We build gantry loaders and transfer axes for machining lines, and order their drives under yearly call-off contracts.
We need a single-stage inline planetary gear reducer, 5:1, to sit between a servo motor and a pinion or coupling.

1. Quantity: 2,000 a year, all interchangeable.
2. Rating: 333 N·m at the output and 4,000 rpm at the input, in both directions. Full torque comes only in acceleration; the average power is about 1 kW.
3. Output shaft loads at 100 rpm: 6,700 N across the middle of the shaft end, or 3,350 N along it either way, each alone.
4. Bearing life: 20,000 hours at rated torque and speed, and 20,000 hours under each shaft load.
5. Backlash: at most 6 arcmin at the output when new, with the input held.
6. Machine side: a Ø110 H7 through bore and four M8 bolts on a 130 mm circle, at 45 degrees, put in from the gearbox side. Our pinions need a plain shaft end Ø32 j6, 51 mm long, with an M12 end thread and its tip 65 mm ahead of the mounting face.
7. Motor side: a 1 kW servo with a 100 mm square flange, spigot Ø95 h7, four 7 mm holes on a 115 mm circle, and a plain shaft Ø24 h6, 45 to 60 mm long. Stronger motors will follow with the same shaft, a 130 mm square flange, spigot Ø110 and a 145 mm circle. That change must leave the gearing untouched.
8. Our fitters swap motors at the machine with hand keys, without opening the gear room.
9. Size: at most 165 mm between machine face and motor face, within 145 mm square behind the machine face. Mass: at most 9.5 kg.
10. Any mounting position and no relubrication. The gear room is sealed to IP65 against coolant. Casing temperature is -20 to +90 °C.

# The design

## What the ratings ask of the inside

At 97% efficiency the motor must give 333 / 5 / 0.97 = 69 N·m. With three planets on a sun of 24 mm pitch diameter, each mesh carries 333 / 5 / 3 / 0.012 = 1,850 N, and each planet pin twice that, 3.7 kN.

The side load acts 25.5 mm from the shaft's tip, well ahead of any bearing. It sizes the carrier bearings, while the torque sizes the teeth and needles.

## How much ring fits between the bolts

The M8 bolts stand 65 mm from the axis. Their heads need notches in the body's corners, which come to within 56.5 mm of the axis. A 96-tooth ring of module 1 has its roots at 49.25 mm, so 7.3 mm of steel remains. The body is 115 mm square.

Sun 24, planets 36 and ring 96 give 1 + 96/24 = 5. The sum of sun and ring, 120, divides by three, so the planets sit evenly. At exactly 5:1 that also makes the sun's count divide by three, so all planets mesh in phase, which costs some noise.

| Choice | Taken | Alternative | Why it loses |
|---|---|---|---|
| Teeth | module 1, 24/36/96 | module 1.25, 18/27/72 | planet rim at the thrust washer falls from 2.05 to 0.6 mm |
| Planets | three | four | gap between neighbours' tips falls from 14 to 4.4 mm, too little for cage webs |
| Ring gear | cut in the housing | separate ring | ring and housing wall would share 7.3 mm |
| Carrier bearings | tapered rollers | deep-groove balls, 70 x 100 | about 24 kN capacity under 12 kN of load: some 1,300 h |
| Cover and adapter | aluminium | steel | about 3.6 kg more, so 12 kg against 9.5 |

The teeth are spur. Helical teeth would run more quietly, but need a helical broach and tilt the planets on their needles.

Flank pressure at the sun's pitch point is 189.8 × 2.495 × √(1,850/(29 × 24) × 2.5/1.5) ≈ 1,000 MPa before load factors, so sun and planets are case-hardened. The same sum for the ring gives about 500 MPa. The ring can therefore be broached in toughened steel and nitrided, without a quench to distort it. A gear finisher hones and crowns the sun and planet flanks.

## Holding a shaft that is pushed sideways

The carrier straddles the planets between two tapered bearings, face to face: 70 x 100 x 20 in front and 40 x 68 x 19 behind. Their pressure centres lie about 83 and 134 mm from the tip. The front one carries 6.7 × 108.5/51 = 14.25 kN. With C = 70 kN it lasts (70/14.25)^(10/3) ≈ 202 million turns, or about 34,000 h at 100 rpm.

A threaded ring nut in the pilot presses on the front cup and sets the preload by feel of the drag. It also leaves the housing open at Ø100, so the broach (Ø98.5 over its teeth) and the planets (98 mm over theirs) pass through.

At the root of the Ø32 shaft end, torsion is 52 MPa and bending 6,700 × 25.5 / 3,217 = 53 MPa. The corner radius there is only 0.4 mm, so a strong alloy steel, 42CrMo4, is used. With notch factors of 3 and 2 the two combine to √(159² + 3 × 104²) = 240 MPa, under the 300 or so that it endures.

## Planets and a sun that finds its own centre

Each planet runs on 13 needles, Ø5 x 27.8, without a cage. With a tenth of uneven sharing the pin load is 4.07 kN: (48/4.07)^(10/3) = 3,730 million turns, or 29,000 h at 2,133 rpm.

The sun has no bearing at its tip. It floats between the planets, which share the load. One ball bearing, 40 x 68 x 9, locates it lengthwise.

Backlash is 0.03 mm at the sun and 0.04 mm at the ring. At the output that is (0.03 + 0.04)/2/30 rad = 4.0 arcmin, and 0.008 mm of needle play adds 0.9.

## Gripping a plain motor shaft

The sun's hub is slit four ways, and a slit collar squeezes it with one M8 screw. It is tightened to 43 N·m, and then pulls about 30 kN. About the collar's hinge this becomes 30 × 44.6/23.1 = 57.9 kN on the shaft, and with friction of 0.15 it holds 0.15 × 57.9 × 24 ≈ 208 N·m, three times the need. At 28 N·m it would still hold twice the need.

The key enters through a Ø13.5 side hole. The fitter clamps the hub first, which centres the motor, and tightens the flange screws last. The motor register therefore has at least 0.07 mm of play.

The adapter is a separate piece, 130 mm square. A version with a Ø110 register keeps 10 mm of wall at the flats. The input seal sits in the cover's neck, so the gear room stays shut when the adapter comes off.

## Pieces, materials and processes

| Piece | Material | Process | What it asks of the shape |
|---|---|---|---|
| Housing | 42CrMo4 | forged, turned, milled, broached, ground, painted | open bore, relief grooves at both ends of the teeth |
| Carrier with shaft | 42CrMo4 | forged, turned, milled, ground; seal track hardened | round-cornered windows |
| Ring nut | C45 | turned from hollow bar, nickel-plated | thread and seal bore in one chucking |
| Rear cover | 6061-T6 | turned, milled, painted | bearing seats cut with their registers |
| Motor adapter | 6061-T6 | milled from block, turned, painted | square outline with rounded corners |
| Sun shaft | 16MnCr5 | turned, hobbed, slit, case-hardened, ground | run-out for the hob |
| Planets | 16MnCr5 | turned, hobbed, case-hardened, ground | bore is the needle race |
| Pins | 100Cr6 | turned, hardened, centreless ground | two plain diameters |
| Clamp collar | 42CrMo4 | turned, milled, blackened | holes, slit and flat in one set-up |

At 2,000 a year, forging pays for the two large steel pieces.

Bought parts are the bearings, needles, thrust washers, circlips, two FKM lip seals, two O-rings, screws and dowels. About 60 g of synthetic grease stays in for life. There are no cables or hoses.

## Putting it together, and service

1. Load each planet with needles and washers, slide it into its window and press its pin home.
2. Press both cones on the carrier, and the rear cup into the warmed cover. Screw the cover to the housing.
3. Grease, enter the carrier from the front, then fit the front cup, ring nut and output seal.
4. Enter the sun with its bearing from the rear, then the circlip and input seal.
5. Fit the collar with its stop screw, and the adapter.

The ring nut is held by thread locker, so the gear room is not a field repair.

## Check against the brief

- **Quantity, 2,000 interchangeable:** processes chosen for it; not costed.
- **333 N·m, 4,000 rpm:** to be tested. With load factors, flank pressures of 1,120 MPa, and 580 at the ring, stay under the 1,500 and 1,000 that such teeth endure, but depend on the outside honing and nitriding. Root bending of about 1,850/29 × 4.2 = 270 MPa stays under the planets' 600 in reversal. At 1 kW average, gear loss is about 30 W plus seal drag.
- **Shaft loads and 20,000 h:** met by calculation, with 29,000 h for the needles and about 34,000 h for the front bearing. Thrust with preload puts 1.6 × (3.35 + 1.5) = 7.8 kN on the rear one, for about 100,000 h. Side load and thrust together would cut the worst case to an estimated 13,000 h. At 800 rpm the side load alone leaves about 4,200 h.
- **Backlash, 6 arcmin:** 4.9 nominal; to be tested, since tolerances add to it. The 1.1 left is 0.019 mm of play over both meshes, so tooth-thickness limits must be set within it before release.
- **Machine interface:** met, with a Ø110 g6 pilot, Ø9 holes on 130 mm, and a Ø32 j6 x 51 shaft end with M12, its tip 65 mm ahead. The bolt heads clear the notch walls by 2 mm.
- **Motor interface:** met, with a Ø95 E8 register, M6 on 115 mm, and a Ø24 H7 bore with room for a shaft 67 mm deep. The 130 mm flange needs only another adapter.
- **Motor swap with hand keys:** to be tested. The clamp screw's 43 N·m takes a long hex bit on a 200 mm T-bar, at 43 / 0.2 = 215 N a hand, or on a torque wrench. Whether either counts as a hand key is still to be asked of the buyer. Before release, a slip test with hubs tightened by feel must confirm the grip of 208 N·m.
- **Size:** met, 147.5 mm between faces (limit 165) and 130 mm square (limit 145).
- **Mass:** met, about 8.6 kg against 9.5.
- **Any position, no relubrication:** to be tested. The pins have no grease holes, so the needles live on their first fill and what creeps in. That grease's life must be worked out; if it falls short, the pins need such holes.
- **IP65 gear room:** to be tested. The clamp's chamber is open at the side hole, and coolant can enter it; a plug isn't in the model yet. Both lip seals lack a dust lip, which form AS would add.
- **-20 to +90 °C:** to be tested. Over a 70 K rise the aluminium behind the seam grows 0.014 mm more than steel, which eases the bearing preload, and the rear cup's press fit falls from 0.06 mm to almost nothing. With seat and cup at their loose limits it becomes about 0.02 mm of play, so the seat must be made about 0.03 mm tighter, and the hot run must show that the cup does not creep. The preload left at +90 °C, and its rise at -20 °C, are still to be calculated.

design.py (build123d, millimetres) builds the pieces and their assembly, and ends with product, the parts list, where each made piece names the folder of its shop programs. Its other words: bodies: what moves as one, the first standing still; joins: how the copies of a body hold; joints: a tree, each at 0 in the pose drawn; flexible: thin and springy; couples: gears, screws, belts and cables; order: each copy with the way it comes from, and how far; show: about six seconds of the product at work; stands: false if it is held, hung or bolted down; mounted: what a wall, door or bench holds; planet: wheels on a carrier; yearly: how many are made in a year; spec: the ratings, loads, sizes and flows of such a product; tolerances: datums, sizes and fits that matter, by piece. Part 1 of 2:

FILE: design.py
"""Inline planetary servo reducer, frame 115, one stage, 5:1."""
from math import acos, cos, degrees, hypot, pi, radians, sin, tan

from build123d import *

# ---- Stations along the axis, from the tip of the output shaft
SHAFT_L = 51
PILOT_FACE = 53
MOUNT_FACE = 65
FLANGE_BACK = 75
SEAM = 132.5
NECK_START = 147
ADAPTER_FACE = 167
MOTOR_FACE = 212.5

# ---- Outside
SHAFT_D, TIP_R = 32, 2  # shaft end 32 j6
SHAFT_STEP_D = 39.5  # the shoulder that a pinion or coupling stops on
TRACK_D, TRACK_START, TRACK_R = 40, 55, 2  # under the output seal, whose lip rides up the cone before it
PILOT_D, PILOT_PLAY = 110, 0.012  # pilot 110 g6
FRAME, FLANGE_D, BODY_D = 115, 152, 130  # across the flats; over the corners of flange and body
NOTCH_WALL, NOTCH_R = 37.5, 8.5  # room for the mounting bolts' heads
NECK_D, NECK_PLAY = 102, 0.012  # a close pilot, which centres the adapter within 0.02
ADAPTER_SQUARE, ADAPTER_D = 130, 165
ACCESS_D, ACCESS_OFFSET, CLAMP_AT = 13.5, 22, 185.5  # side hole for the clamp screw's key
AXIS_HEIGHT = ADAPTER_SQUARE / 2

# ---- Faces for the machine and the motor
MOUNT_PCD, MOUNT_HOLE = 130, 9  # four M8 bolts
END_THREAD, END_THREAD_L, END_DRILL_L, END_SINK = 12, 28, 34, 14  # M12 end thread with a 60 degree centre
# The motor face takes the 100 mm flange of a 1 kW servo such as the Yaskawa SGMSV-10: shaft 24 h6, spigot 95 h7, four 7 mm holes for M6 on 115
MOTOR_SHAFT, MOTOR_SHAFT_L = 24, 67  # H7
REGISTER_D, REGISTER_L = 95 + 0.072, 10  # 95 E8: the hub is clamped first and centres the motor, whose screws are tightened last
MOTOR_PCD, MOTOR_THREAD, MOTOR_THREAD_L, MOTOR_DRILL_L = 115, 6, 12, 16

# ---- Edges and fits
EDGE, LEAD, ENTRY = 0.3, 0.5, 1  # broken edge, lead-in, long lead-in; pilot and shoulder have them too
SEAM_EDGE = 0.2  # both edges of the seam are broken
ROOT_R, FINE_R = 0.4, 0.2  # inside corners keep the turning tool's nose
PLAY = 0.04  # off the male side of a slip fit
TIGHT, CONE_TIGHT = 0.012, 0.025  # under a bearing's turning ring: about m5 for the ball bearing and n5 for the cones
CUP_TIGHT = 0.06  # the rear cup is pressed into the warmed cover, and stays tight in the aluminium at 90 C
SEAT_R, BEARING_EDGE = 0.6, 1  # ground root of a cone's journal, and the bearing's edge that clears it
BALL_EDGE = 0.3  # the same two at the input bearing
CORD, GLAND_W, GLAND_H = 1.5, 2, 1.2  # O-rings, squeezed by a fifth
TAP_DRILL = {4: 3.3, 5: 4.2, 6: 5, 8: 6.8, 12: 10.2}
CLEARANCE = {4: 4.5, 5: 5.5, 6: 6.6, 8: 9}
COUNTERBORE = {4: 8, 5: 10, 6: 11, 8: 14}
DRILL_POINT = 140

MODULE, PRESSURE_ANGLE = 1, 20
SUN_TEETH, PLANET_TEETH, PLANETS = 24, 36, 3
RING_TEETH = SUN_TEETH + 2 * PLANET_TEETH
RATIO = 1 + RING_TEETH / SUN_TEETH
THINNING, RING_THINNING = 0.015, 0.025  # off each tooth: 4.0 arcmin at the output, and 0.9 more from the needles
# The sun has no bearing at its tip: it floats between the three planets, which centre it and share the load
# Sun and planets are case-hardened, and their seats are ground from the pitch line, so that the teeth run true within 0.02.
# A gear finisher then hones and crowns their flanks (1,120 MPa at rated torque); that is no step here, and the crown is not drawn
# The ring is broached in toughened steel and never quenched, so it stays round (580 MPa); a heat treater nitrides it, which is no step here
RING_ADDENDUM = 0.8  # short, to clear the planets' root fillets
ORBIT = MODULE * (SUN_TEETH + PLANET_TEETH) / 2
PLANET_ANGLES = [90 + 360 / PLANETS * k for k in range(PLANETS)]
SUN_D, PLANET_D = MODULE * (SUN_TEETH + 2), MODULE * (PLANET_TEETH + 2)
RING_TIP_D = MODULE * (RING_TEETH - 2 * RING_ADDENDUM)
PLANET_W, SUN_W, PLANET_PLAY = 29, 30, 0.3  # face widths, and end play

# ---- Bought parts: bore, outside, width
# The carrier runs in two tapered roller bearings, face to face, which the ring nut preloads to 1.5 kN; the full side load tips it by 0.4 mrad
FRONT_BEARING, FRONT_CUP = (70, 100, 20), (16, 12, 32)  # 32914, C 70 kN; its cup's width and angle, and the number of rollers
REAR_BEARING, REAR_CUP = (40, 68, 19), (14.5, 14, 22)  # 32008 X, C 53 kN
INPUT_BEARING, INPUT_BALLS = (40, 68, 9), (5.6, 15)  # 16008; size and number of its balls
# A full complement of needles in each planet, C 48 kN: 29,000 h at rated torque and speed with a tenth of uneven sharing
NEEDLE_D, NEEDLE_L, NEEDLES = 5, 27.8, 13  # DIN 5402
PIN_D = 15.95  # it leaves 0.2 round the ring of needles, which so lock like an arch and stay in the planet without the pin
RACE_D = PIN_D + 2 * NEEDLE_D + 0.008  # the needles' grade is picked for this running clearance
THRUST_WASHER = (16, 29, 1)  # AS 1629
RECESS_D, RECESS_L = THRUST_WASHER[1] + 2 * FINE_R, 0.5  # in each face of a planet; it holds the greased washer while the set goes in
OUTPUT_SEAL = (TRACK_D, 72, 7)  # DIN 3760
INPUT_SEAL = (35, 72, 7)  # DIN 3760
SEAL_SEAT_L, LIP_GRIP = 7.2, 0.2
# Circlips: the groove's diameter and width; the clip's thickness, and the radial widths of its back and lugs
SHAFT_CLIP = (37.5, 1.85, 1.75, 4.4, 6)  # DIN 471 40
BORE_CLIP = (71, 2.65, 2.5, -6.1, -7.8)  # DIN 472 68
O_RING = 97  # its bore; one at each end of the housing
DOWEL_D, DOWEL_L, DOWEL_HOLE = 4, 10, 4.1  # ISO 2338; the spigot centres, the dowel only clocks
DOWEL_REAM_L, DOWEL_DRILL, DOWEL_DRILL_L = DOWEL_L / 2, 3.8, 7

# ---- Carrier
JOURNAL_START = MOUNT_FACE
CAGE_START = JOURNAL_START + FRONT_BEARING[2]
CAGE_D, FRONT_WALL = 84, 8  # the cage's two faces are the cones' shoulders
WAIST_D = CAGE_D - 2 * ENTRY  # its slopes lead the planets into the windows
WINDOW_W, WINDOW_R, WINDOW_FLOOR = 45, 5.5, 8  # the round corners guide a planet to within 1 of its pin
WINDOW_START = CAGE_START + FRONT_WALL
WINDOW_L = PLANET_W + 2 * (THRUST_WASHER[2] - RECESS_L) + PLANET_PLAY
WINDOW_END = WINDOW_START + WINDOW_L
PLANET_START = WINDOW_START + (WINDOW_L - PLANET_W) / 2
REAR_SEAT = 130  # the rear journal lies behind the pins and inside their circle, and its cone covers their ends
CARRIER_END = REAR_SEAT + REAR_BEARING[2]
SUN_WAY_D, SUN_WAY_END = 32, 75  # a mandrel in it stops each planet on its pin's axis; later it holds grease
PIN_HEAD_D, PIN_DEPTH = 17, 6.5  # only nose and head are pressed: the race passes the rear wall untouched
PIN_TIGHT = 0.015  # the pin has the needles' size, so the press comes off the ground bores
PIN_BORE, HEAD_BORE = PIN_D - PIN_TIGHT, PIN_HEAD_D - PIN_TIGHT
PIN_START = WINDOW_START - PIN_DEPTH
PIN_L = REAR_SEAT - EDGE - PIN_START
KNOCK_OUT_D, KNOCK_OUT_R = 6.5, 29  # for a punch, to drive a pin back out
FRONT_JOURNAL, REAR_JOURNAL = FRONT_BEARING[0] + CONE_TIGHT, REAR_BEARING[0] + CONE_TIGHT

# ---- Housing and ring nut
HOUSING_BORE = FRONT_BEARING[1]  # for the front cup and the cover's spigot; the broach passes through it
NUT_THREAD, NUT_PITCH, NUT_THREAD_L = 102, 1.5, 6
THREAD_RELIEF_D, THREAD_RELIEF_W = 102.5, 3
NUT_RIM_L, NUT_LAND_D, NUT_BORE = 8, 99.9, 66
NUT_WEB, NUT_RELIEF_D = 8.5, 91  # the relief clears the front bearing's cage
SPANNER_PCD, SPANNER_D, SPANNER_L = 86, 6, 5  # for a face pin spanner
CHIP_ROOM_D, CHIP_ROOM_W, TOOTH_RELIEF_D, TOOTH_RELIEF_W = 103, 3, 101, 3  # before and behind the ring's teeth
GLAND_D = HOUSING_BORE - 2 * GLAND_H
COVER_SCREW, COVER_GRIP, COVER_THREAD_L, COVER_DRILL_L = (5, 16), 8.5, 10, 13
COVER_SCREWS = [(58, quarter + angle) for quarter in range(0, 360, 90) for angle in (30, 60)]  # radius, angle
COVER_DOWEL = (58, 22.5)

# ---- Rear cover, sun shaft and adapter
SPIGOT_D, SPIGOT_L, GLAND_AT = HOUSING_BORE, 6, 2.5  # line to line: the screws draw it in, and it tightens as it warms
SPIGOT_START, GLAND_START = SEAM - SPIGOT_L, SEAM - GLAND_AT - GLAND_W
COVER_ROOM_D, COVER_FLOOR = CAGE_D + 4, REAR_SEAT + 2  # clear of the carrier's cage
CUP_SEAT = REAR_BEARING[1] - CUP_TIGHT
COVER_SHOULDER_D, COVER_SHOULDER_L = 61, 4  # between the rear cup and the input bearing; it touches their outer rings only
INPUT_SEAT = CARRIER_END + COVER_SHOULDER_L
INPUT_SEAT_END = INPUT_SEAT + INPUT_BEARING[2]
NECK_END = ADAPTER_FACE + 8  # the neck is the adapter's spigot
SUN_START = PLANET_START - (SUN_W - PLANET_W) / 2
SHANK_D, SHANK_R, SHANK_END = 21, 1, 137  # under the teeth's roots, for the hob to run out
BARREL_D, BARREL_START = 30, 141  # round the end of the motor's bore, inside the carrier's rear journal
SUN_FLANGE_D, SUN_FLANGE_L, CLIP_LAND = 46, 2, 5
HUB_D, HUB_END, HUB_SLIT_W, HUB_SLIT_END = 30, 195.5, 1.5, 175
BORE_DRILL, BORE_RELIEF_D, BORE_RELIEF_W = 23, 25, 3  # the bore's end: the drill's point, and a run-out of the grinding wheel
SUN_JOURNAL = INPUT_BEARING[0] + TIGHT
ADAPTER_BORE, ADAPTER_ROOM = 71, 88  # the bore passes over the clamp screw's head
ADAPTER_SCREW, ADAPTER_GRIP, ADAPTER_THREAD_L, ADAPTER_DRILL_L = (6, 16), 6, 12, 16
ADAPTER_SCREWS = [(41.5, angle) for angle in range(0, 360, 90)]
ADAPTER_DOWEL = (47, 45)

# ---- Clamp
COLLAR_D, COLLAR_W, COLLAR_SLIT = 60, 18, 2
COLLAR_HINGE, COLLAR_FLAT = 19, 27.2  # the slit runs on to a hinge; the flat balances the screw's side
CLAMP_SCREW, CLAMP_OFFSET = (8, 25), 21.5  # class 12.9, tightened to 43 N m through the side hole
CLAMP_SEAT = 12.5  # from the slit: there the screw's head balances its tip
COLLAR_START = CLAMP_AT - COLLAR_W / 2
STOP_SCREW = (4, 14)  # its tip stands free in a hole of the hub: the slack collar stays on, with its slit over one of the hub's
STOP_SEAT = MOTOR_SHAFT / 2 + 1 + STOP_SCREW[1]  # from the axis; the tip ends 1 short of the motor's shaft

# ---- Turned outlines, each from front to rear: (diameter, station), with ("C", chamfer) or ("R", radius) at a corner
BREAK, LEAD_IN, LONG_LEAD_IN = ("C", EDGE), ("C", LEAD), ("C", ENTRY)
ROOT, FINE_ROOT, SEAT_ROOT = ("R", ROOT_R), ("R", FINE_R), ("R", SEAT_R)


def groove(d, floor_d, start, width):
    return [(d, start), (floor_d, start), (floor_d, start + width), (d, start + width)]


def drill_point(d):
    return d / 2 / tan(radians(DRILL_POINT / 2))


def drill_end(d, station):
    return [(0, station - drill_point(d)), (d, station)]


HOUSING_OUTSIDE = [
    (PILOT_D - PILOT_PLAY, PILOT_FACE, BREAK), (PILOT_D - PILOT_PLAY, MOUNT_FACE, ROOT), (FLANGE_D, MOUNT_FACE), (FLANGE_D, FLANGE_BACK),
    (BODY_D, FLANGE_BACK), (BODY_D, SEAM)]
THREAD_END = PILOT_FACE + NUT_THREAD_L
HOUSING_INSIDE = [
    (NUT_THREAD, PILOT_FACE), (NUT_THREAD, THREAD_END), (THREAD_RELIEF_D, THREAD_END), (THREAD_RELIEF_D, THREAD_END + THREAD_RELIEF_W),
    (HOUSING_BORE, THREAD_END + THREAD_RELIEF_W, LEAD_IN),
    (HOUSING_BORE, WINDOW_START - CHIP_ROOM_W), (CHIP_ROOM_D, WINDOW_START - CHIP_ROOM_W), (CHIP_ROOM_D, WINDOW_START), (RING_TIP_D, WINDOW_START, LEAD_IN),
    (RING_TIP_D, WINDOW_END, LEAD_IN), (TOOTH_RELIEF_D, WINDOW_END), (TOOTH_RELIEF_D, WINDOW_END + TOOTH_RELIEF_W),
    (HOUSING_BORE, WINDOW_END + TOOTH_RELIEF_W), (HOUSING_BORE, SEAM, LEAD_IN)]

NUT_OUTSIDE = [
    (NUT_THREAD, PILOT_FACE, LONG_LEAD_IN), (NUT_THREAD, PILOT_FACE + NUT_RIM_L), (NUT_LAND_D, PILOT_FACE + NUT_RIM_L),
    (NUT_LAND_D, MOUNT_FACE - GLAND_W), (GLAND_D, MOUNT_FACE - GLAND_W), (GLAND_D, MOUNT_FACE)]
NUT_INSIDE = [
    (OUTPUT_SEAL[1], PILOT_FACE, LEAD_IN), (OUTPUT_SEAL[1], PILOT_FACE + SEAL_SEAT_L, ROOT), (NUT_BORE, PILOT_FACE + SEAL_SEAT_L),
    (NUT_BORE, PILOT_FACE + NUT_WEB), (NUT_RELIEF_D, PILOT_FACE + NUT_WEB, ROOT), (NUT_RELIEF_D, MOUNT_FACE, BREAK)]

WAIST = [(CAGE_D, WINDOW_START - ENTRY), (WAIST_D, WINDOW_START), (WAIST_D, WINDOW_END), (CAGE_D, WINDOW_END + ENTRY)]
CARRIER_OUTSIDE = [
    (SHAFT_D, 0, ("R", TIP_R)), (SHAFT_D, SHAFT_L, ROOT), (SHAFT_STEP_D, SHAFT_L, BREAK), (SHAFT_STEP_D, PILOT_FACE + LEAD),
    (TRACK_D, TRACK_START), (TRACK_D, JOURNAL_START, ("R", TRACK_R)), (FRONT_JOURNAL, JOURNAL_START, LONG_LEAD_IN), (FRONT_JOURNAL, CAGE_START, SEAT_ROOT),
    (CAGE_D, CAGE_START, LEAD_IN), *WAIST, (CAGE_D, REAR_SEAT, LEAD_IN), (REAR_JOURNAL, REAR_SEAT, SEAT_ROOT), (REAR_JOURNAL, CARRIER_END, LONG_LEAD_IN)]
CARRIER_INSIDE = [(0, SUN_WAY_END), (SUN_WAY_D, SUN_WAY_END, ROOT), (SUN_WAY_D, CARRIER_END, LEAD_IN)]
PIN_SEAT = [(PIN_BORE, PIN_START), (PIN_BORE, WINDOW_START, BREAK), (HEAD_BORE, WINDOW_START), (HEAD_BORE, REAR_SEAT - EDGE), (HEAD_BORE + 2 * EDGE, REAR_SEAT)]

SUN_OUTSIDE = [
    (SUN_D, SUN_START, LEAD_IN), (SUN_D, SUN_START + SUN_W), (SHANK_D, SUN_START + SUN_W, ("R", SHANK_R)), (SHANK_D, SHANK_END, ("R", SHANK_R)),
    (BARREL_D, BARREL_START), (BARREL_D, INPUT_SEAT - SUN_FLANGE_L, ("R", SHANK_R)), (SUN_FLANGE_D, INPUT_SEAT - SUN_FLANGE_L),
    (SUN_FLANGE_D, INPUT_SEAT), (SUN_JOURNAL, INPUT_SEAT, ("R", BALL_EDGE)),
    *groove(SUN_JOURNAL, SHAFT_CLIP[0], INPUT_SEAT_END, SHAFT_CLIP[1]), (SUN_JOURNAL, INPUT_SEAT_END + CLIP_LAND, LEAD_IN),
    (INPUT_SEAL[0], INPUT_SEAT_END + CLIP_LAND, ROOT), (INPUT_SEAL[0], COLLAR_START, LONG_LEAD_IN), (HUB_D - PLAY, COLLAR_START, ROOT),
    (HUB_D - PLAY, HUB_END, LEAD_IN)]
BORE_FLOOR = MOTOR_FACE - MOTOR_SHAFT_L
SUN_INSIDE = [*drill_end(BORE_DRILL, BORE_FLOOR), *groove(MOTOR_SHAFT, BORE_RELIEF_D, BORE_FLOOR, BORE_RELIEF_W)[1:], (MOTOR_SHAFT, HUB_END, LEAD_IN)]

PLANET_OUTSIDE = [(PLANET_D, 0, LEAD_IN), (PLANET_D, PLANET_W, LEAD_IN)]
PLANET_INSIDE = [
    (RECESS_D, 0), (RECESS_D, RECESS_L, FINE_ROOT), (RACE_D, RECESS_L, BREAK),
    (RACE_D, PLANET_W - RECESS_L, BREAK), (RECESS_D, PLANET_W - RECESS_L, FINE_ROOT), (RECESS_D, PLANET_W)]
PIN_OUTSIDE = [(PIN_D, 0, LONG_LEAD_IN), (PIN_D, WINDOW_END - PIN_START), (PIN_HEAD_D, WINDOW_END + ENTRY - PIN_START), (PIN_HEAD_D, PIN_L, BREAK)]

COVER_OUTSIDE = [
    (SPIGOT_D, SPIGOT_START, LEAD_IN), *groove(SPIGOT_D, GLAND_D, GLAND_START, GLAND_W), (SPIGOT_D, SEAM, ROOT),
    (BODY_D, SEAM), (BODY_D, NECK_START), (NECK_D - NECK_PLAY, NECK_START, ROOT), (NECK_D - NECK_PLAY, NECK_END, LEAD_IN)]
INPUT_SEAL_SEAT = NECK_END - SEAL_SEAT_L
COVER_INSIDE = [
    (COVER_ROOM_D, SPIGOT_START, BREAK), (COVER_ROOM_D, COVER_FLOOR, ROOT), (CUP_SEAT, COVER_FLOOR, LONG_LEAD_IN), (CUP_SEAT, CARRIER_END, ROOT),
    (COVER_SHOULDER_D, CARRIER_END, BREAK), (COVER_SHOULDER_D, INPUT_SEAT), (INPUT_BEARING[1], INPUT_SEAT, FINE_ROOT),
    *groove(INPUT_BEARING[1], BORE_CLIP[0], INPUT_SEAT_END, BORE_CLIP[1]), (INPUT_BEARING[1], INPUT_SEAL_SEAT, LEAD_IN),
    (INPUT_SEAL[1], INPUT_SEAL_SEAT, ROOT), (INPUT_SEAL[1], NECK_END, LEAD_IN)]

REGISTER_FLOOR = MOTOR_FACE - REGISTER_L
ADAPTER_OUTSIDE = [(ADAPTER_D, ADAPTER_FACE), (ADAPTER_D, MOTOR_FACE)]
ADAPTER_INSIDE = [
    (NECK_D, ADAPTER_FACE, BREAK), (NECK_D, NECK_END, ROOT), (ADAPTER_BORE, NECK_END, LEAD_IN), (ADAPTER_BORE, NECK_END + ADAPTER_GRIP, LEAD_IN),
    (ADAPTER_ROOM, NECK_END + ADAPTER_GRIP, ROOT), (ADAPTER_ROOM, REGISTER_FLOOR, LEAD_IN), (REGISTER_D, REGISTER_FLOOR, ROOT), (REGISTER_D, MOTOR_FACE, LEAD_IN)]

COLLAR_OUTSIDE = [(COLLAR_D, 0, LEAD_IN), (COLLAR_D, COLLAR_W, LEAD_IN)]
COLLAR_INSIDE = [(HUB_D, 0, LEAD_IN), (HUB_D, COLLAR_W, LEAD_IN)]

UP = (Align.CENTER, Align.CENTER, Align.MIN)
DOWN = (Align.CENTER, Align.CENTER, Align.MAX)


def polar(radius, angle):
    return radius * cos(radians(angle)), radius * sin(radians(angle))


def half_section(outside, inside=None, origin=0):
    """The sketch to revolve about Z, with the station `origin` at z = 0."""
    rows = outside + ([(0, outside[0][1]), (0, outside[-1][1])] if inside is None else inside)[::-1]
    if inside and inside[0][0] == 0:
        rows.append((0, outside[0][1]))
    with BuildSketch() as section:
        Polygon(*[(d / 2, z - origin) for d, z, *_ in rows], align=None)
        for d, z, (kind, size) in (row for row in rows if len(row) == 3):
            corner = section.vertices().sort_by_distance((d / 2, z - origin))[0]
            (chamfer if kind == "C" else fillet)(corner, size)
    return Plane.XZ * section.sketch


def half_tooth(teeth, radius, thinning):
    """Half the angle that an involute tooth spans at this radius."""
    pitch_r, alpha = MODULE * teeth / 2, radians(PRESSURE_ANGLE)
    local = acos(pitch_r * cos(alpha) / radius)
    return degrees((pi * MODULE / 2 - thinning) / (2 * pitch_r) + (tan(alpha) - alpha) - (tan(local) - local))


def tooth_gap(teeth):
    """One gap of a hobbed wheel that has a tooth on +X."""
    pitch_r, alpha, middle = MODULE * teeth / 2, radians(PRESSURE_ANGLE), 180 / teeth
    form_r = hypot(pitch_r * cos(alpha), pitch_r * sin(alpha) - MODULE / sin(alpha))
    radii = [form_r + (pitch_r + 1.2 * MODULE - form_r) * k / 5 for k in range(6)]
    near = [polar(r, half_tooth(teeth, r, THINNING)) for r in radii]
    far = [polar(r, 2 * middle - half_tooth(teeth, r, THINNING)) for r in radii]
    with BuildSketch() as gap:
        with BuildLine():
            Spline(*near)
            Line(near[-1], far[-1])
            Spline(*far)
            ThreePointArc(near[0], polar(pitch_r - 1.25 * MODULE, middle), far[0])
        make_face()
    return gap.sketch


def ring_gap_points():
    """Radius and angle of the points on one gap of the ring, which has a tooth on +X: three up a flank, the root, three down."""
    pitch_r, middle = MODULE * RING_TEETH / 2, 180 / RING_TEETH
    flank = [(r, half_tooth(RING_TEETH, r, -RING_THINNING)) for r in (RING_TIP_D / 2 - 0.2, pitch_r, pitch_r + 1.05 * MODULE)]
    return [(r, middle - a) for r, a in flank] + [(pitch_r + 1.25 * MODULE, middle)] + [(r, middle + a) for r, a in flank[::-1]]


def ring_gap():
    points = [polar(*point) for point in ring_gap_points()]
    with BuildSketch() as gap:
        with BuildLine():
            for first in (0, 2, 4):
                ThreePointArc(*points[first:first + 3])
            Line(points[-1], points[0])
        make_face()
    return gap.sketch


def teeth_of(gap, teeth):
    return Sketch([face.rotate(Axis.Z, 360 / teeth * k) for k in range(teeth) for face in gap.faces()])


def corner_notches():
    with BuildSketch() as notches:
        with GridLocations(FRAME, FRAME, 2, 2):
            RectangleRounded(FRAME - 2 * NOTCH_WALL, FRAME - 2 * NOTCH_WALL, NOTCH_R)
    return notches.sketch


def seam_edges(piece, z):
    return piece.faces().filter_by(Plane.XY).filter_by_position(Axis.Z, z - EDGE, z + EDGE)[0].outer_wire().edges()


def blind_hole(d, depth, drill_d=None, drill_l=None):
    """Down from z = 0: a chamfered mouth, d to that depth, then the pilot drill with its point."""
    pilot = [(drill_d / 2, -depth), (drill_d / 2, -drill_l)] if drill_d else []
    points = [(0, 0), (d / 2 + EDGE, 0), (d / 2, -EDGE), (d / 2, -depth), *pilot]
    with BuildPart() as hole:
        with BuildSketch(Plane.XZ):
            Polygon(*points, (0, points[-1][1] - drill_point(drill_d or d)), align=None)
        revolve(axis=Axis.Z)
    return hole.part


def tapped_hole(d, depth, drill_l):
    return blind_hole(d, depth, TAP_DRILL[d], drill_l)


def dowel_seat():
    return blind_hole(DOWEL_D, DOWEL_REAM_L, DOWEL_DRILL, DOWEL_DRILL_L)


def spots(places, z):
    return [(*polar(*place), z) for place in places]


# ---- Made pieces
def make_housing():
    """Pilot, flange, ring gear and the front cup's seat in one; z = 0 is the mounting face."""
    rear = SEAM - MOUNT_FACE
    cover_hole, dowel_hole = tapped_hole(COVER_SCREW[0], COVER_THREAD_L, COVER_DRILL_L), dowel_seat()
    with BuildPart() as housing:
        revolve(half_section(HOUSING_OUTSIDE, HOUSING_INSIDE, MOUNT_FACE), Axis.Z)
        Box(FRAME, FRAME, 2 * SEAM, mode=Mode.INTERSECT)
        extrude(Plane.XY.offset(rear) * corner_notches(), FLANGE_BACK - SEAM, mode=Mode.SUBTRACT)
        chamfer(seam_edges(housing, rear), SEAM_EDGE)
        with Locations(Plane.XY.rotated((180, 0, 0))), PolarLocations(MOUNT_PCD / 2, 4, 45):
            CounterSinkHole(MOUNT_HOLE / 2, MOUNT_HOLE / 2 + EDGE, FLANGE_BACK - MOUNT_FACE, 90)
        with Locations(*spots(COVER_SCREWS, rear)):
            add(cover_hole, mode=Mode.SUBTRACT)
        with Locations(*spots([COVER_DOWEL], rear)):
            add(dowel_hole, mode=Mode.SUBTRACT)
        extrude(Plane.XY.offset(WINDOW_START - MOUNT_FACE) * teeth_of(ring_gap(), RING_TEETH), WINDOW_L, (0, 0, 1), mode=Mode.SUBTRACT)
    return housing.part


def make_ring_nut():
    """Carries the output seal, and presses on the front cup to preload both carrier bearings; z = 0 is its outer face."""
    spanner_hole = blind_hole(SPANNER_D, SPANNER_L)
    with BuildPart() as nut:
        revolve(half_section(NUT_OUTSIDE, NUT_INSIDE, PILOT_FACE), Axis.Z)
        with PolarLocations(SPANNER_PCD / 2, 2):
            add(spanner_hole, rotation=(180, 0, 0), mode=Mode.SUBTRACT)
    return nut.part


def make_carrier():
    """Output shaft and planet cage in one; z = 0 is the shaft's tip."""
    end_hole = tapped_hole(END_THREAD, END_THREAD_L, END_DRILL_L)
    with BuildPart() as pin_seat:
        revolve(half_section(PIN_SEAT), Axis.Z)
    with BuildPart() as carrier:
        revolve(half_section(CARRIER_OUTSIDE, CARRIER_INSIDE), Axis.Z)
        add(end_hole, rotation=(180, 0, 0), mode=Mode.SUBTRACT)
        Cone(END_SINK / 2, 0, END_SINK / 2 / tan(radians(30)), align=UP, mode=Mode.SUBTRACT)
        for angle in PLANET_ANGLES:
            side = Plane((0, 0, 0), x_dir=polar(1, angle + 90), z_dir=polar(1, angle))
            with BuildSketch(side.offset(WINDOW_FLOOR)):
                with Locations((0, WINDOW_START + WINDOW_L / 2)):
                    RectangleRounded(WINDOW_W, WINDOW_L, WINDOW_R)
            extrude(amount=CAGE_D / 2, mode=Mode.SUBTRACT)
        with PolarLocations(ORBIT, PLANETS, PLANET_ANGLES[0]):
            add(pin_seat.part, mode=Mode.SUBTRACT)
        with Locations((0, 0, JOURNAL_START)), PolarLocations(KNOCK_OUT_R, PLANETS, PLANET_ANGLES[0]):
            Cylinder(KNOCK_OUT_D / 2, PIN_START - JOURNAL_START, align=UP, mode=Mode.SUBTRACT)
    return carrier.part


def make_sun_shaft():
    """Sun gear and slit motor hub in one; z = 0 is the gear's end."""
    with BuildPart() as sun:
        revolve(half_section(SUN_OUTSIDE, SUN_INSIDE, SUN_START), Axis.Z)
        extrude(teeth_of(tooth_gap(SUN_TEETH), SUN_TEETH), SUN_W + SHANK_R, (0, 0, 1), mode=Mode.SUBTRACT)
        with BuildSketch(Plane.YZ):
            with Locations((0, CLAMP_AT - SUN_START)):
                Circle(CLEARANCE[STOP_SCREW[0]] / 2)
        extrude(amount=-HUB_D, mode=Mode.SUBTRACT)
        with BuildSketch(Plane.XY.offset(HUB_SLIT_END - SUN_START)):
            Rectangle(SUN_FLANGE_D, HUB_SLIT_W)
            Rectangle(HUB_SLIT_W, SUN_FLANGE_D)
        extrude(amount=HUB_END - HUB_SLIT_END, mode=Mode.SUBTRACT)
    return sun.part


def make_planet_gear():
    """Its ground bore is the needles' outer race."""
    with BuildPart() as planet:
        revolve(half_section(PLANET_OUTSIDE, PLANET_INSIDE), Axis.Z)
        extrude(teeth_of(tooth_gap(PLANET_TEETH), PLANET_TEETH), PLANET_W, (0, 0, 1), mode=Mode.SUBTRACT)
    return planet.part


def make_planet_pin():
    """The needles' inner race; z = 0 is the end that goes in first."""
    with BuildPart() as pin:
        revolve(half_section(PIN_OUTSIDE), Axis.Z)
    return pin.part


def make_rear_cover():
    """Shuts the gear room, and holds the rear cup, the input bearing and its seal; z = 0 is the seam."""
    step, top = NECK_START - SEAM, NECK_END - SEAM
    adapter_hole, dowel_hole = tapped_hole(ADAPTER_SCREW[0], ADAPTER_THREAD_L, ADAPTER_DRILL_L), dowel_seat()
    clocking_hole = blind_hole(DOWEL_HOLE, DOWEL_L / 2 + LEAD)
    with BuildPart() as cover:
        revolve(half_section(COVER_OUTSIDE, COVER_INSIDE, SEAM), Axis.Z)
        Box(FRAME, FRAME, 2 * top, mode=Mode.INTERSECT)
        extrude(corner_notches(), step, mode=Mode.SUBTRACT)
        chamfer(seam_edges(cover, 0), SEAM_EDGE)
        with Locations(*spots(COVER_SCREWS, step)):
            Cylinder(COUNTERBORE[COVER_SCREW[0]] / 2, step - COVER_GRIP, align=DOWN, mode=Mode.SUBTRACT)
            Cylinder(CLEARANCE[COVER_SCREW[0]] / 2, step, align=DOWN, mode=Mode.SUBTRACT)
        with Locations(*spots([COVER_DOWEL], 0)):
            add(clocking_hole, rotation=(180, 0, 0), mode=Mode.SUBTRACT)
        with Locations(*spots(ADAPTER_SCREWS, top)):
            add(adapter_hole, mode=Mode.SUBTRACT)
        with Locations(*spots([ADAPTER_DOWEL], top)):
            add(dowel_hole, mode=Mode.SUBTRACT)
    return cover.part


def make_motor_adapter():
    """The one piece that changes with the motor's flange; z = 0 is its front face."""
    length, seat = MOTOR_FACE - ADAPTER_FACE, NECK_END - ADAPTER_FACE
    motor_hole = tapped_hole(MOTOR_THREAD, MOTOR_THREAD_L, MOTOR_DRILL_L)
    clocking_hole = blind_hole(DOWEL_HOLE, DOWEL_L / 2 + LEAD)
    with BuildPart() as adapter:
        revolve(half_section(ADAPTER_OUTSIDE, ADAPTER_INSIDE, ADAPTER_FACE), Axis.Z)
        Box(ADAPTER_SQUARE, ADAPTER_SQUARE, length, align=UP, mode=Mode.INTERSECT)
        with Locations(*spots(ADAPTER_SCREWS, seat + ADAPTER_GRIP)):
            Cylinder(COUNTERBORE[ADAPTER_SCREW[0]] / 2, length, align=UP, mode=Mode.SUBTRACT)
            Cylinder(CLEARANCE[ADAPTER_SCREW[0]] / 2, ADAPTER_GRIP, align=DOWN, mode=Mode.SUBTRACT)
        with Locations((0, 0, length)), PolarLocations(MOTOR_PCD / 2, 4, 45):
            add(motor_hole, mode=Mode.SUBTRACT)
        with Locations(*spots([ADAPTER_DOWEL], seat)):
            add(clocking_hole, rotation=(180, 0, 0), mode=Mode.SUBTRACT)
        with BuildSketch(Plane.YZ):
            with Locations((ACCESS_OFFSET, CLAMP_AT - ADAPTER_FACE)):
                Circle(ACCESS_D / 2)
        extrude(amount=-ADAPTER_SQUARE / 2, mode=Mode.SUBTRACT)
    return adapter.part


def make_clamp_collar():
    """Its screw draws the slit shut, and so squeezes the hub on the motor's shaft."""
    with BuildPart() as collar:
        revolve(half_section(COLLAR_OUTSIDE, COLLAR_INSIDE), Axis.Z)
        with BuildSketch():
            with Locations((0, -COLLAR_HINGE)):
                Rectangle(COLLAR_SLIT, COLLAR_D, align=(Align.CENTER, Align.MIN))
            with Locations((0, -COLLAR_FLAT)):
                Rectangle(COLLAR_D, COLLAR_D, align=(Align.CENTER, Align.MAX))
        extrude(amount=COLLAR_W, mode=Mode.SUBTRACT)
        with BuildSketch(Plane.YZ.offset(-CLAMP_SEAT)):
            with Locations((CLAMP_OFFSET + COLLAR_D / 2, COLLAR_W / 2)):
                SlotCenterToCenter(COLLAR_D, COUNTERBORE[CLAMP_SCREW[0]])
        extrude(amount=-COLLAR_D, mode=Mode.SUBTRACT)
        for d, length in ((CLEARANCE[CLAMP_SCREW[0]], -COLLAR_D), (CLAMP_SCREW[0], COLLAR_D)):
            with BuildSketch(Plane.YZ):
                with Locations((CLAMP_OFFSET, COLLAR_W / 2)):
                    Circle(d / 2)
            extrude(amount=length, mode=Mode.SUBTRACT)
        with Locations(Plane.ZY.offset(COLLAR_D / 2)), Locations((COLLAR_W / 2, 0)):
            CounterBoreHole(STOP_SCREW[0] / 2, COUNTERBORE[STOP_SCREW[0]] / 2, COLLAR_D / 2 - STOP_SEAT, COLLAR_D / 2)
    return collar.part


# ---- Bought parts
def make_ball_bearing_ring(inner):
    """One ring of the input bearing: the inner with the balls and their cage, or the outer with its raceway."""
    # The balls roll between the rings, and are drawn fast to one of them
    (bore, outside, width), (ball, balls) = INPUT_BEARING, INPUT_BALLS
    pitch = (bore + outside) / 2
    seat = [(bore if inner else outside, z, ("C", BALL_EDGE)) for z in (0, width)]
    land = [(pitch + (-0.6 if inner else 0.6) * ball, z) for z in (0, width)]
    with BuildPart() as ring:
        revolve(half_section(land, seat) if inner else half_section(seat, land), Axis.Z)
        if inner:
            with BuildSketch(Plane.XY.offset(width / 2)):
                Circle(pitch / 2 + ball / 6)
                Circle(pitch / 2 - ball / 6, mode=Mode.SUBTRACT)
            extrude(amount=ball / 10, both=True)
            with Locations((0, 0, width / 2)), PolarLocations(pitch / 2, balls, 90):
                Sphere(ball / 2, rotation=(0, -90, 0))
        else:
            with Locations((0, 0, width / 2)):
                Torus(pitch / 2, ball / 2 + PLAY, mode=Mode.SUBTRACT)
    return ring.part


def make_taper_bearing_ring(size, cup, inner):
    """One ring of a tapered roller bearing: the cone with its rollers and cage, or the cup; z = 0 is the cup's back face."""
    # The rollers are drawn fast to the cone
    (bore, outside, width), (cup_w, angle, rollers) = size, cup
    pitch_r, middle, roller_r, length = (bore + outside) / 4, 0.54 * cup_w, 0.11 * (outside - bore), 0.8 * cup_w
    taper = angle * roller_r / (pitch_r + roller_r)
    lean, reach = angle - taper, pitch_r / sin(radians(angle - taper))
    apex, small, large = middle - reach * cos(radians(lean)), middle - length / 2, middle + length / 2
    on_cone = lambda slope, z, more=0: (2 * (z - apex) * tan(radians(slope)) + more, z)
    with BuildPart() as roller:
        with Locations((0, 0, reach)):
            Cone(*[(reach + end * length / 2) * tan(radians(taper)) for end in (-1, 1)], length)
    with BuildPart() as ring:
        if inner:
            race, cage = [on_cone(lean - 0.9 * taper, z) for z in (small, large)], lean + 0.3 * taper
            ribs = [d + 0.8 * roller_r for d, _ in race]
            revolve(half_section([(ribs[0], 0), (ribs[0], small), *race, (ribs[1], large), (ribs[1], width)],
                                 [(bore, z, ("C", BEARING_EDGE)) for z in (0, width)]), Axis.Z)
            with Locations((0, 0, apex)), PolarLocations(0, rollers, 90):
                add(roller.part, rotation=(0, lean, 0))
            revolve(half_section(*[[on_cone(cage, z, more) for z in (0, large + 2)] for more in (1.6, 0)]), Axis.Z)
        else:
            revolve(half_section([(outside, 0, ("C", BEARING_EDGE)), (outside, cup_w, BREAK)], [on_cone(angle, z, PLAY) for z in (0, cup_w)]), Axis.Z)
    return ring.part


def make_needle_set():
    """The needles of one planet; z = 0 is their middle."""
    # They roll between pin and planet, and are drawn fast to the pin and joined by their grease
    pitch_r = (PIN_D + NEEDLE_D) / 2
    with BuildPart() as needles:
        with BuildSketch():
            Circle(pitch_r + 0.2)
            Circle(pitch_r - 0.8, mode=Mode.SUBTRACT)
            with PolarLocations(pitch_r, NEEDLES):
                Circle(NEEDLE_D / 2)
        extrude(amount=NEEDLE_L / 2, both=True)
    return needles.part


def make_plain_ring(bore, outside, width):
    with BuildPart() as ring:
        with BuildSketch():
            Circle(outside / 2)
            Circle(bore / 2, mode=Mode.SUBTRACT)
        extrude(amount=width)
    return ring.part


def make_lip_seal(size):
    """DIN 3760 form A; z = 0 is its closed face, and the lip points to +z, toward the grease."""
    shaft, outside, width = size
    r, rim, wall = shaft / 2, outside / 2, 1.5
    with BuildPart() as seal:
        with BuildSketch(Plane.XZ):
            Polygon((r + 1, 0), (rim - LEAD, 0), (rim, LEAD), (rim, width - LEAD), (rim - LEAD, width), (rim - wall, width), (rim - wall, wall),
                    (r + 2.5, wall), (r + 2, 3.5), (r + 3, 4), (r + 3, 6), (r + 1, 6), (r - LIP_GRIP, 5), (r - LIP_GRIP, 4.6), (r + 1, 2.5), align=None)
        revolve(axis=Axis.Z)
    return seal.part


def make_o_ring(bore):
    with BuildPart() as ring:
        Torus((bore + CORD) / 2, CORD / 2)
    return ring.part


def make_circlip(size):
    """Sits on its groove's floor; back and lug stand outward on a shaft, and are negative in a bore."""
    groove_d, _, thickness, back, lug = size
    r = groove_d / 2
    circles = [((0, 0), r), ((0, -0.33 * back), r + 0.67 * back)]
    with BuildPart() as clip:
        with BuildSketch():
            for (centre, radius), mode in zip(sorted(circles, key=lambda circle: -circle[1]), (Mode.ADD, Mode.SUBTRACT)):
                with Locations(centre):
                    Circle(radius, mode=mode)
            with Locations(*[polar(r + 0.55 * lug, 90 + side * degrees(0.8 * abs(lug) / r)) for side in (-1, 1)]):
                Circle(0.45 * abs(lug))
                Circle(1.25, mode=Mode.SUBTRACT)
            Rectangle(0.8 * abs(lug), groove_d, align=(Align.CENTER, Align.MIN), mode=Mode.SUBTRACT)
        extrude(amount=thickness)
    return clip.part


def make_cap_screw(d, length):
    """ISO 4762; z = 0 is under the head."""
    head, key = {4: (7, 3), 5: (8.5, 4), 6: (10, 5), 8: (13, 6)}[d]
    with BuildPart() as screw:
        revolve(half_section([(d, -length, ("C", min(0.12 * d, 0.6))), (d, 0), (head, 0), (head, d, ("R", d / 12))]), Axis.Z)
        with BuildSketch(Plane.XY.offset(d)):
            RegularPolygon(key / 2, 6, major_radius=False, rotation=30)
        extrude(amount=-0.55 * d, mode=Mode.SUBTRACT)
    return screw.part


def make_dowel():
    with BuildPart() as dowel:
        revolve(half_section([(DOWEL_D, 0, ("C", 0.4)), (DOWEL_D, DOWEL_L, ("C", 0.4))]), Axis.Z)
    return dowel.part


# ---- Placing: the pieces' Z lies along +x, and their Y points up
AXIS = Plane((0, 0, AXIS_HEIGHT), x_dir=(0, 1, 0), z_dir=(1, 0, 0)).location
SIDEWAYS, REVERSED = Rot(0, -90, 0), Rot(180, 0, 0)
PAINT = "#bebeb6 paint"


def at(station, radius=0, angle=0):
    return AXIS * Pos(*polar(radius, angle), station)


def point(station, radius=0, angle=0):
    return list(at(station, radius, angle).position)


def outward(angle):
    return [0, *polar(1, angle)]

if __name__ == "__main__":
    planet, pin, dowel = make_planet_gear(), make_planet_pin(), make_dowel()
    needles, o_ring = make_needle_set(), make_o_ring(O_RING)
    washer = make_plain_ring(THRUST_WASHER[0] + 2 * PLAY, *THRUST_WASHER[1:])
    cover_screw, adapter_screw = make_cap_screw(*COVER_SCREW), make_cap_screw(*ADAPTER_SCREW)
    assembly = Compound(children=[
        at(MOUNT_FACE) * make_housing(),  # Housing-1
        at(PILOT_FACE) * make_ring_nut(),  # Ring nut-1
        at(SEAM) * make_rear_cover(),  # Rear cover-1
        at(ADAPTER_FACE) * make_motor_adapter(),  # Motor adapter-1
        at(0) * make_carrier(),  # Carrier-1
        at(SUN_START) * make_sun_shaft(),  # Sun shaft-1
        at(COLLAR_START) * make_clamp_collar(),  # Clamp collar-1
        at(CLAMP_AT) * Pos(-CLAMP_SEAT, CLAMP_OFFSET) * SIDEWAYS * Rot(0, 0, 30) * make_cap_screw(*CLAMP_SCREW),  # Clamp screw-1
        at(CLAMP_AT) * Pos(-STOP_SEAT, 0) * SIDEWAYS * make_cap_screw(*STOP_SCREW),  # Collar stop screw, thread lock-1
        *[at(PLANET_START, ORBIT, angle) * Rot(0, 0, 180 / PLANET_TEETH) * planet for angle in PLANET_ANGLES],  # Planet gear
        *[at(PIN_START, ORBIT, angle) * pin for angle in PLANET_ANGLES],  # Planet pin
        *[at(PLANET_START + PLANET_W / 2, ORBIT, angle) * needles for angle in PLANET_ANGLES],  # Needle set
        *[at(z, ORBIT, angle) * washer for angle in PLANET_ANGLES for z in (WINDOW_START, WINDOW_END - THRUST_WASHER[2])],  # Thrust washer
        at(JOURNAL_START) * make_taper_bearing_ring(FRONT_BEARING, FRONT_CUP, inner=True),  # Front bearing inner-1
        at(JOURNAL_START) * make_taper_bearing_ring(FRONT_BEARING, FRONT_CUP, inner=False),  # Front bearing outer-1
        at(CARRIER_END) * REVERSED * make_taper_bearing_ring(REAR_BEARING, REAR_CUP, inner=True),  # Rear bearing inner-1
        at(CARRIER_END) * REVERSED * make_taper_bearing_ring(REAR_BEARING, REAR_CUP, inner=False),  # Rear bearing outer-1
        at(INPUT_SEAT) * make_ball_bearing_ring(inner=True),  # Input bearing inner-1
        at(INPUT_SEAT) * make_ball_bearing_ring(inner=False),  # Input bearing outer-1
        at(INPUT_SEAT_END) * make_circlip(SHAFT_CLIP),  # Shaft circlip-1
        at(INPUT_SEAT_END) * make_circlip(BORE_CLIP),  # Bore circlip-1
        at(PILOT_FACE + SEAL_SEAT_L - OUTPUT_SEAL[2]) * make_lip_seal(OUTPUT_SEAL),  # Output seal-1
        at(INPUT_SEAL_SEAT + INPUT_SEAL[2]) * REVERSED * make_lip_seal(INPUT_SEAL),  # Input seal-1
        at(MOUNT_FACE - GLAND_W / 2) * o_ring,  # O-ring-1
        at(GLAND_START + GLAND_W / 2) * o_ring,  # O-ring-2
        *[at(SEAM + COVER_GRIP, *place) * cover_screw for place in COVER_SCREWS],  # Cover screw, thread lock
        *[at(NECK_END + ADAPTER_GRIP, *place) * adapter_screw for place in ADAPTER_SCREWS],  # Adapter screw, thread lock
        at(SEAM - DOWEL_REAM_L, *COVER_DOWEL) * dowel,  # Dowel-1
        at(NECK_END - DOWEL_REAM_L, *ADAPTER_DOWEL) * dowel,  # Dowel-2
    ])


def copies(name, count):
    return [f"{name}-{k + 1}" for k in range(count)]


def bearing(name, catalogue, grams, inner=0.55):
    return {f"{name} {ring}": {"bought": catalogue, "material": "bearing steel 100Cr6", "finish": "steel", "grams": round(grams * share)}
            for ring, share in (("inner", inner), ("outer", 1 - inner))}


def rings(name):
    return [f"{name} inner-1", f"{name} outer-1"]


def fit(d, z, size, **more):
    """A round face of a piece, 10 degrees off its X axis."""
    return {"at": [*polar(d / 2, 10), z], "size": size, **more}


def flat(d, z, place, angle=10):
    """A plane face of a piece, by a point at this diameter."""
    return {"at": [*polar(d / 2, angle), z], "place": place}


FROM_FRONT, FROM_REAR, FROM_SIDE = [-1, 0, 0], [1, 0, 0], [0, -1, 0]
NUMBERED = list(enumerate(PLANET_ANGLES, 1))
RATED_TORQUE, EFFICIENCY = 333, 0.97
RADIAL_LOAD, AXIAL_LOAD = 6700, 3350  # each alone, at 100 rpm; the side load puts 14.2 and 7.5 kN on the bearings, which then last 34,000 and 62,000 h

# The gear room holds 60 g of synthetic grease for life, which is not listed
product = {
    "name": "Planetary gear reducer, frame 115, 5:1",
    "yearly": 2000,  # of this frame and stage
    "pieces": {
        "Housing": {"folder": "housing", "material": "alloy steel 42CrMo4", "finish": PAINT,
                    "threads": [{"male": False, "d": NUT_THREAD, "pitch": NUT_PITCH, "from": [0, 0, PILOT_FACE - MOUNT_FACE], "to": [0, 0, THREAD_END - MOUNT_FACE]}]},
        "Ring nut": {"folder": "ring_nut", "material": "steel C45", "finish": "nickel",
                     "threads": [{"male": True, "d": NUT_THREAD, "pitch": NUT_PITCH, "from": [0, 0, 0], "to": [0, 0, NUT_RIM_L]}]},
        "Rear cover": {"folder": "rear_cover", "material": "aluminium 6061-T6", "finish": PAINT},
        "Motor adapter": {"folder": "motor_adapter", "material": "aluminium 6061-T6", "finish": PAINT},
        "Carrier": {"folder": "carrier", "material": "alloy steel 42CrMo4", "finish": "steel"},
        "Sun shaft": {"folder": "sun_shaft", "material": "case-hardening steel 16MnCr5", "finish": "steel"},
        "Planet gear": {"folder": "planet_gear", "material": "case-hardening steel 16MnCr5", "finish": "steel"},
        "Planet pin": {"folder": "planet_pin", "material": "bearing steel 100Cr6", "finish": "steel"},
        "Clamp collar": {"folder": "clamp_collar", "material": "alloy steel 42CrMo4", "finish": "blackened steel"},
        **bearing("Front bearing", "tapered roller bearing 32914, 70 x 100 x 20", 490, inner=0.7),
        **bearing("Rear bearing", "tapered roller bearing 32008 X, 40 x 68 x 19", 270, inner=0.7),
        **bearing("Input bearing", "ball bearing 16008 C3, 40 x 68 x 9", 125),
        "Needle set": {"bought": f"full-complement needle roller bearing set, {NEEDLES} rollers DIN 5402 {NEEDLE_D} x {NEEDLE_L}, greased, on a loading sleeve",
                       "material": "bearing steel 100Cr6", "finish": "steel", "grams": 55},
        "Thrust washer": {"bought": "hardened thrust washer AS 1629, 16 x 29 x 1", "material": "spring steel", "finish": "steel", "grams": 3.6},
        "Shaft circlip": {"bought": "circlip DIN 471 40 x 1.75", "material": "spring steel", "finish": "blackened steel", "grams": 6, "flexible": True},
        "Bore circlip": {"bought": "circlip DIN 472 68 x 2.5", "material": "spring steel", "finish": "blackened steel", "grams": 18, "flexible": True},
        "Output seal": {"bought": "radial shaft lip seal DIN 3760 A 40 x 72 x 7 FKM", "material": "rubber FKM", "finish": "black rubber", "grams": 30},
        "Input seal": {"bought": "radial shaft lip seal DIN 3760 A 35 x 72 x 7 FKM", "material": "rubber FKM", "finish": "black rubber", "grams": 32},
        "O-ring": {"bought": f"ORING {O_RING}x{CORD}", "material": "rubber NBR"},
        "Clamp screw": {"bought": "ISO4762 M%dx%d" % CLAMP_SCREW, "finish": "zinc flake"},
        "Cover screw, thread lock": {"bought": "ISO4762 M%dx%d" % COVER_SCREW, "finish": "zinc flake"},
        "Adapter screw, thread lock": {"bought": "ISO4762 M%dx%d" % ADAPTER_SCREW, "finish": "zinc flake"},
        "Collar stop screw, thread lock": {"bought": "ISO4762 M%dx%d" % STOP_SCREW, "finish": "zinc flake"},
        "Dowel": {"bought": f"ISO2338 {DOWEL_D}x{DOWEL_L}"},
    },
    "bodies": {
        "frame": ["Housing-1"],
        "output": ["Carrier-1", "Front bearing inner-1", "Rear bearing inner-1",
                   *copies("Planet pin", PLANETS), *copies("Needle set", PLANETS), *copies("Thrust washer", 2 * PLANETS)],
        "input": ["Sun shaft-1", "Clamp collar-1", "Clamp screw-1", "Collar stop screw, thread lock-1", "Input bearing inner-1", "Shaft circlip-1"],
        **{f"planet {k}": [f"Planet gear-{k}"] for k, _ in NUMBERED},
    },
    "joins": [
        *[[f"Planet pin-{k}", "Carrier-1", "press"] for k, _ in NUMBERED],
        ["Front bearing inner-1", "Carrier-1", "press"], ["Rear bearing inner-1", "Carrier-1", "press"],
        ["Rear bearing outer-1", "Rear cover-1", "press"], ["Input bearing inner-1", "Sun shaft-1", "press"],
        ["Output seal-1", "Ring nut-1", "press"], ["Input seal-1", "Rear cover-1", "press"],  # their rubber rims are sold 0.3 over size, and drawn as fitted
        ["Shaft circlip-1", "Sun shaft-1", "snap"], ["Bore circlip-1", "Rear cover-1", "snap"],
        ["Clamp collar-1", "Sun shaft-1", "clamp"],  # it is drawn tight only once a motor's shaft is in the hub
        ["Ring nut-1", "Housing-1", "glue"],  # once the output's drag shows the preload, a thread locker holds the setting
    ],
    "joints": [
        {"name": "input", "type": "hinge", "on": "frame", "moves": "input", "at": point(INPUT_SEAT + INPUT_BEARING[2] / 2), "axis": FROM_REAR},
        {"name": "output", "type": "hinge", "on": "frame", "moves": "output", "at": point(MOUNT_FACE + FRONT_BEARING[2] / 2), "axis": FROM_REAR},
        *[{"name": f"planet {k}", "type": "hinge", "on": "output", "moves": f"planet {k}", "at": point(PLANET_START + PLANET_W / 2, ORBIT, angle), "axis": FROM_REAR}
          for k, angle in NUMBERED],
    ],
    "couples": [
        # All three planets mesh with the sun, and one is named
        {"follows": "output", "drive": "input", "ratio": 1 / RATIO, "between": ["Planet gear-1", "Sun shaft-1"], "planet": True},
        *[{"follows": f"planet {k}", "drive": "output", "ratio": -RING_TEETH / PLANET_TEETH, "between": [f"Planet gear-{k}", "Housing-1"], "planet": True}
          for k, _ in NUMBERED],
    ],
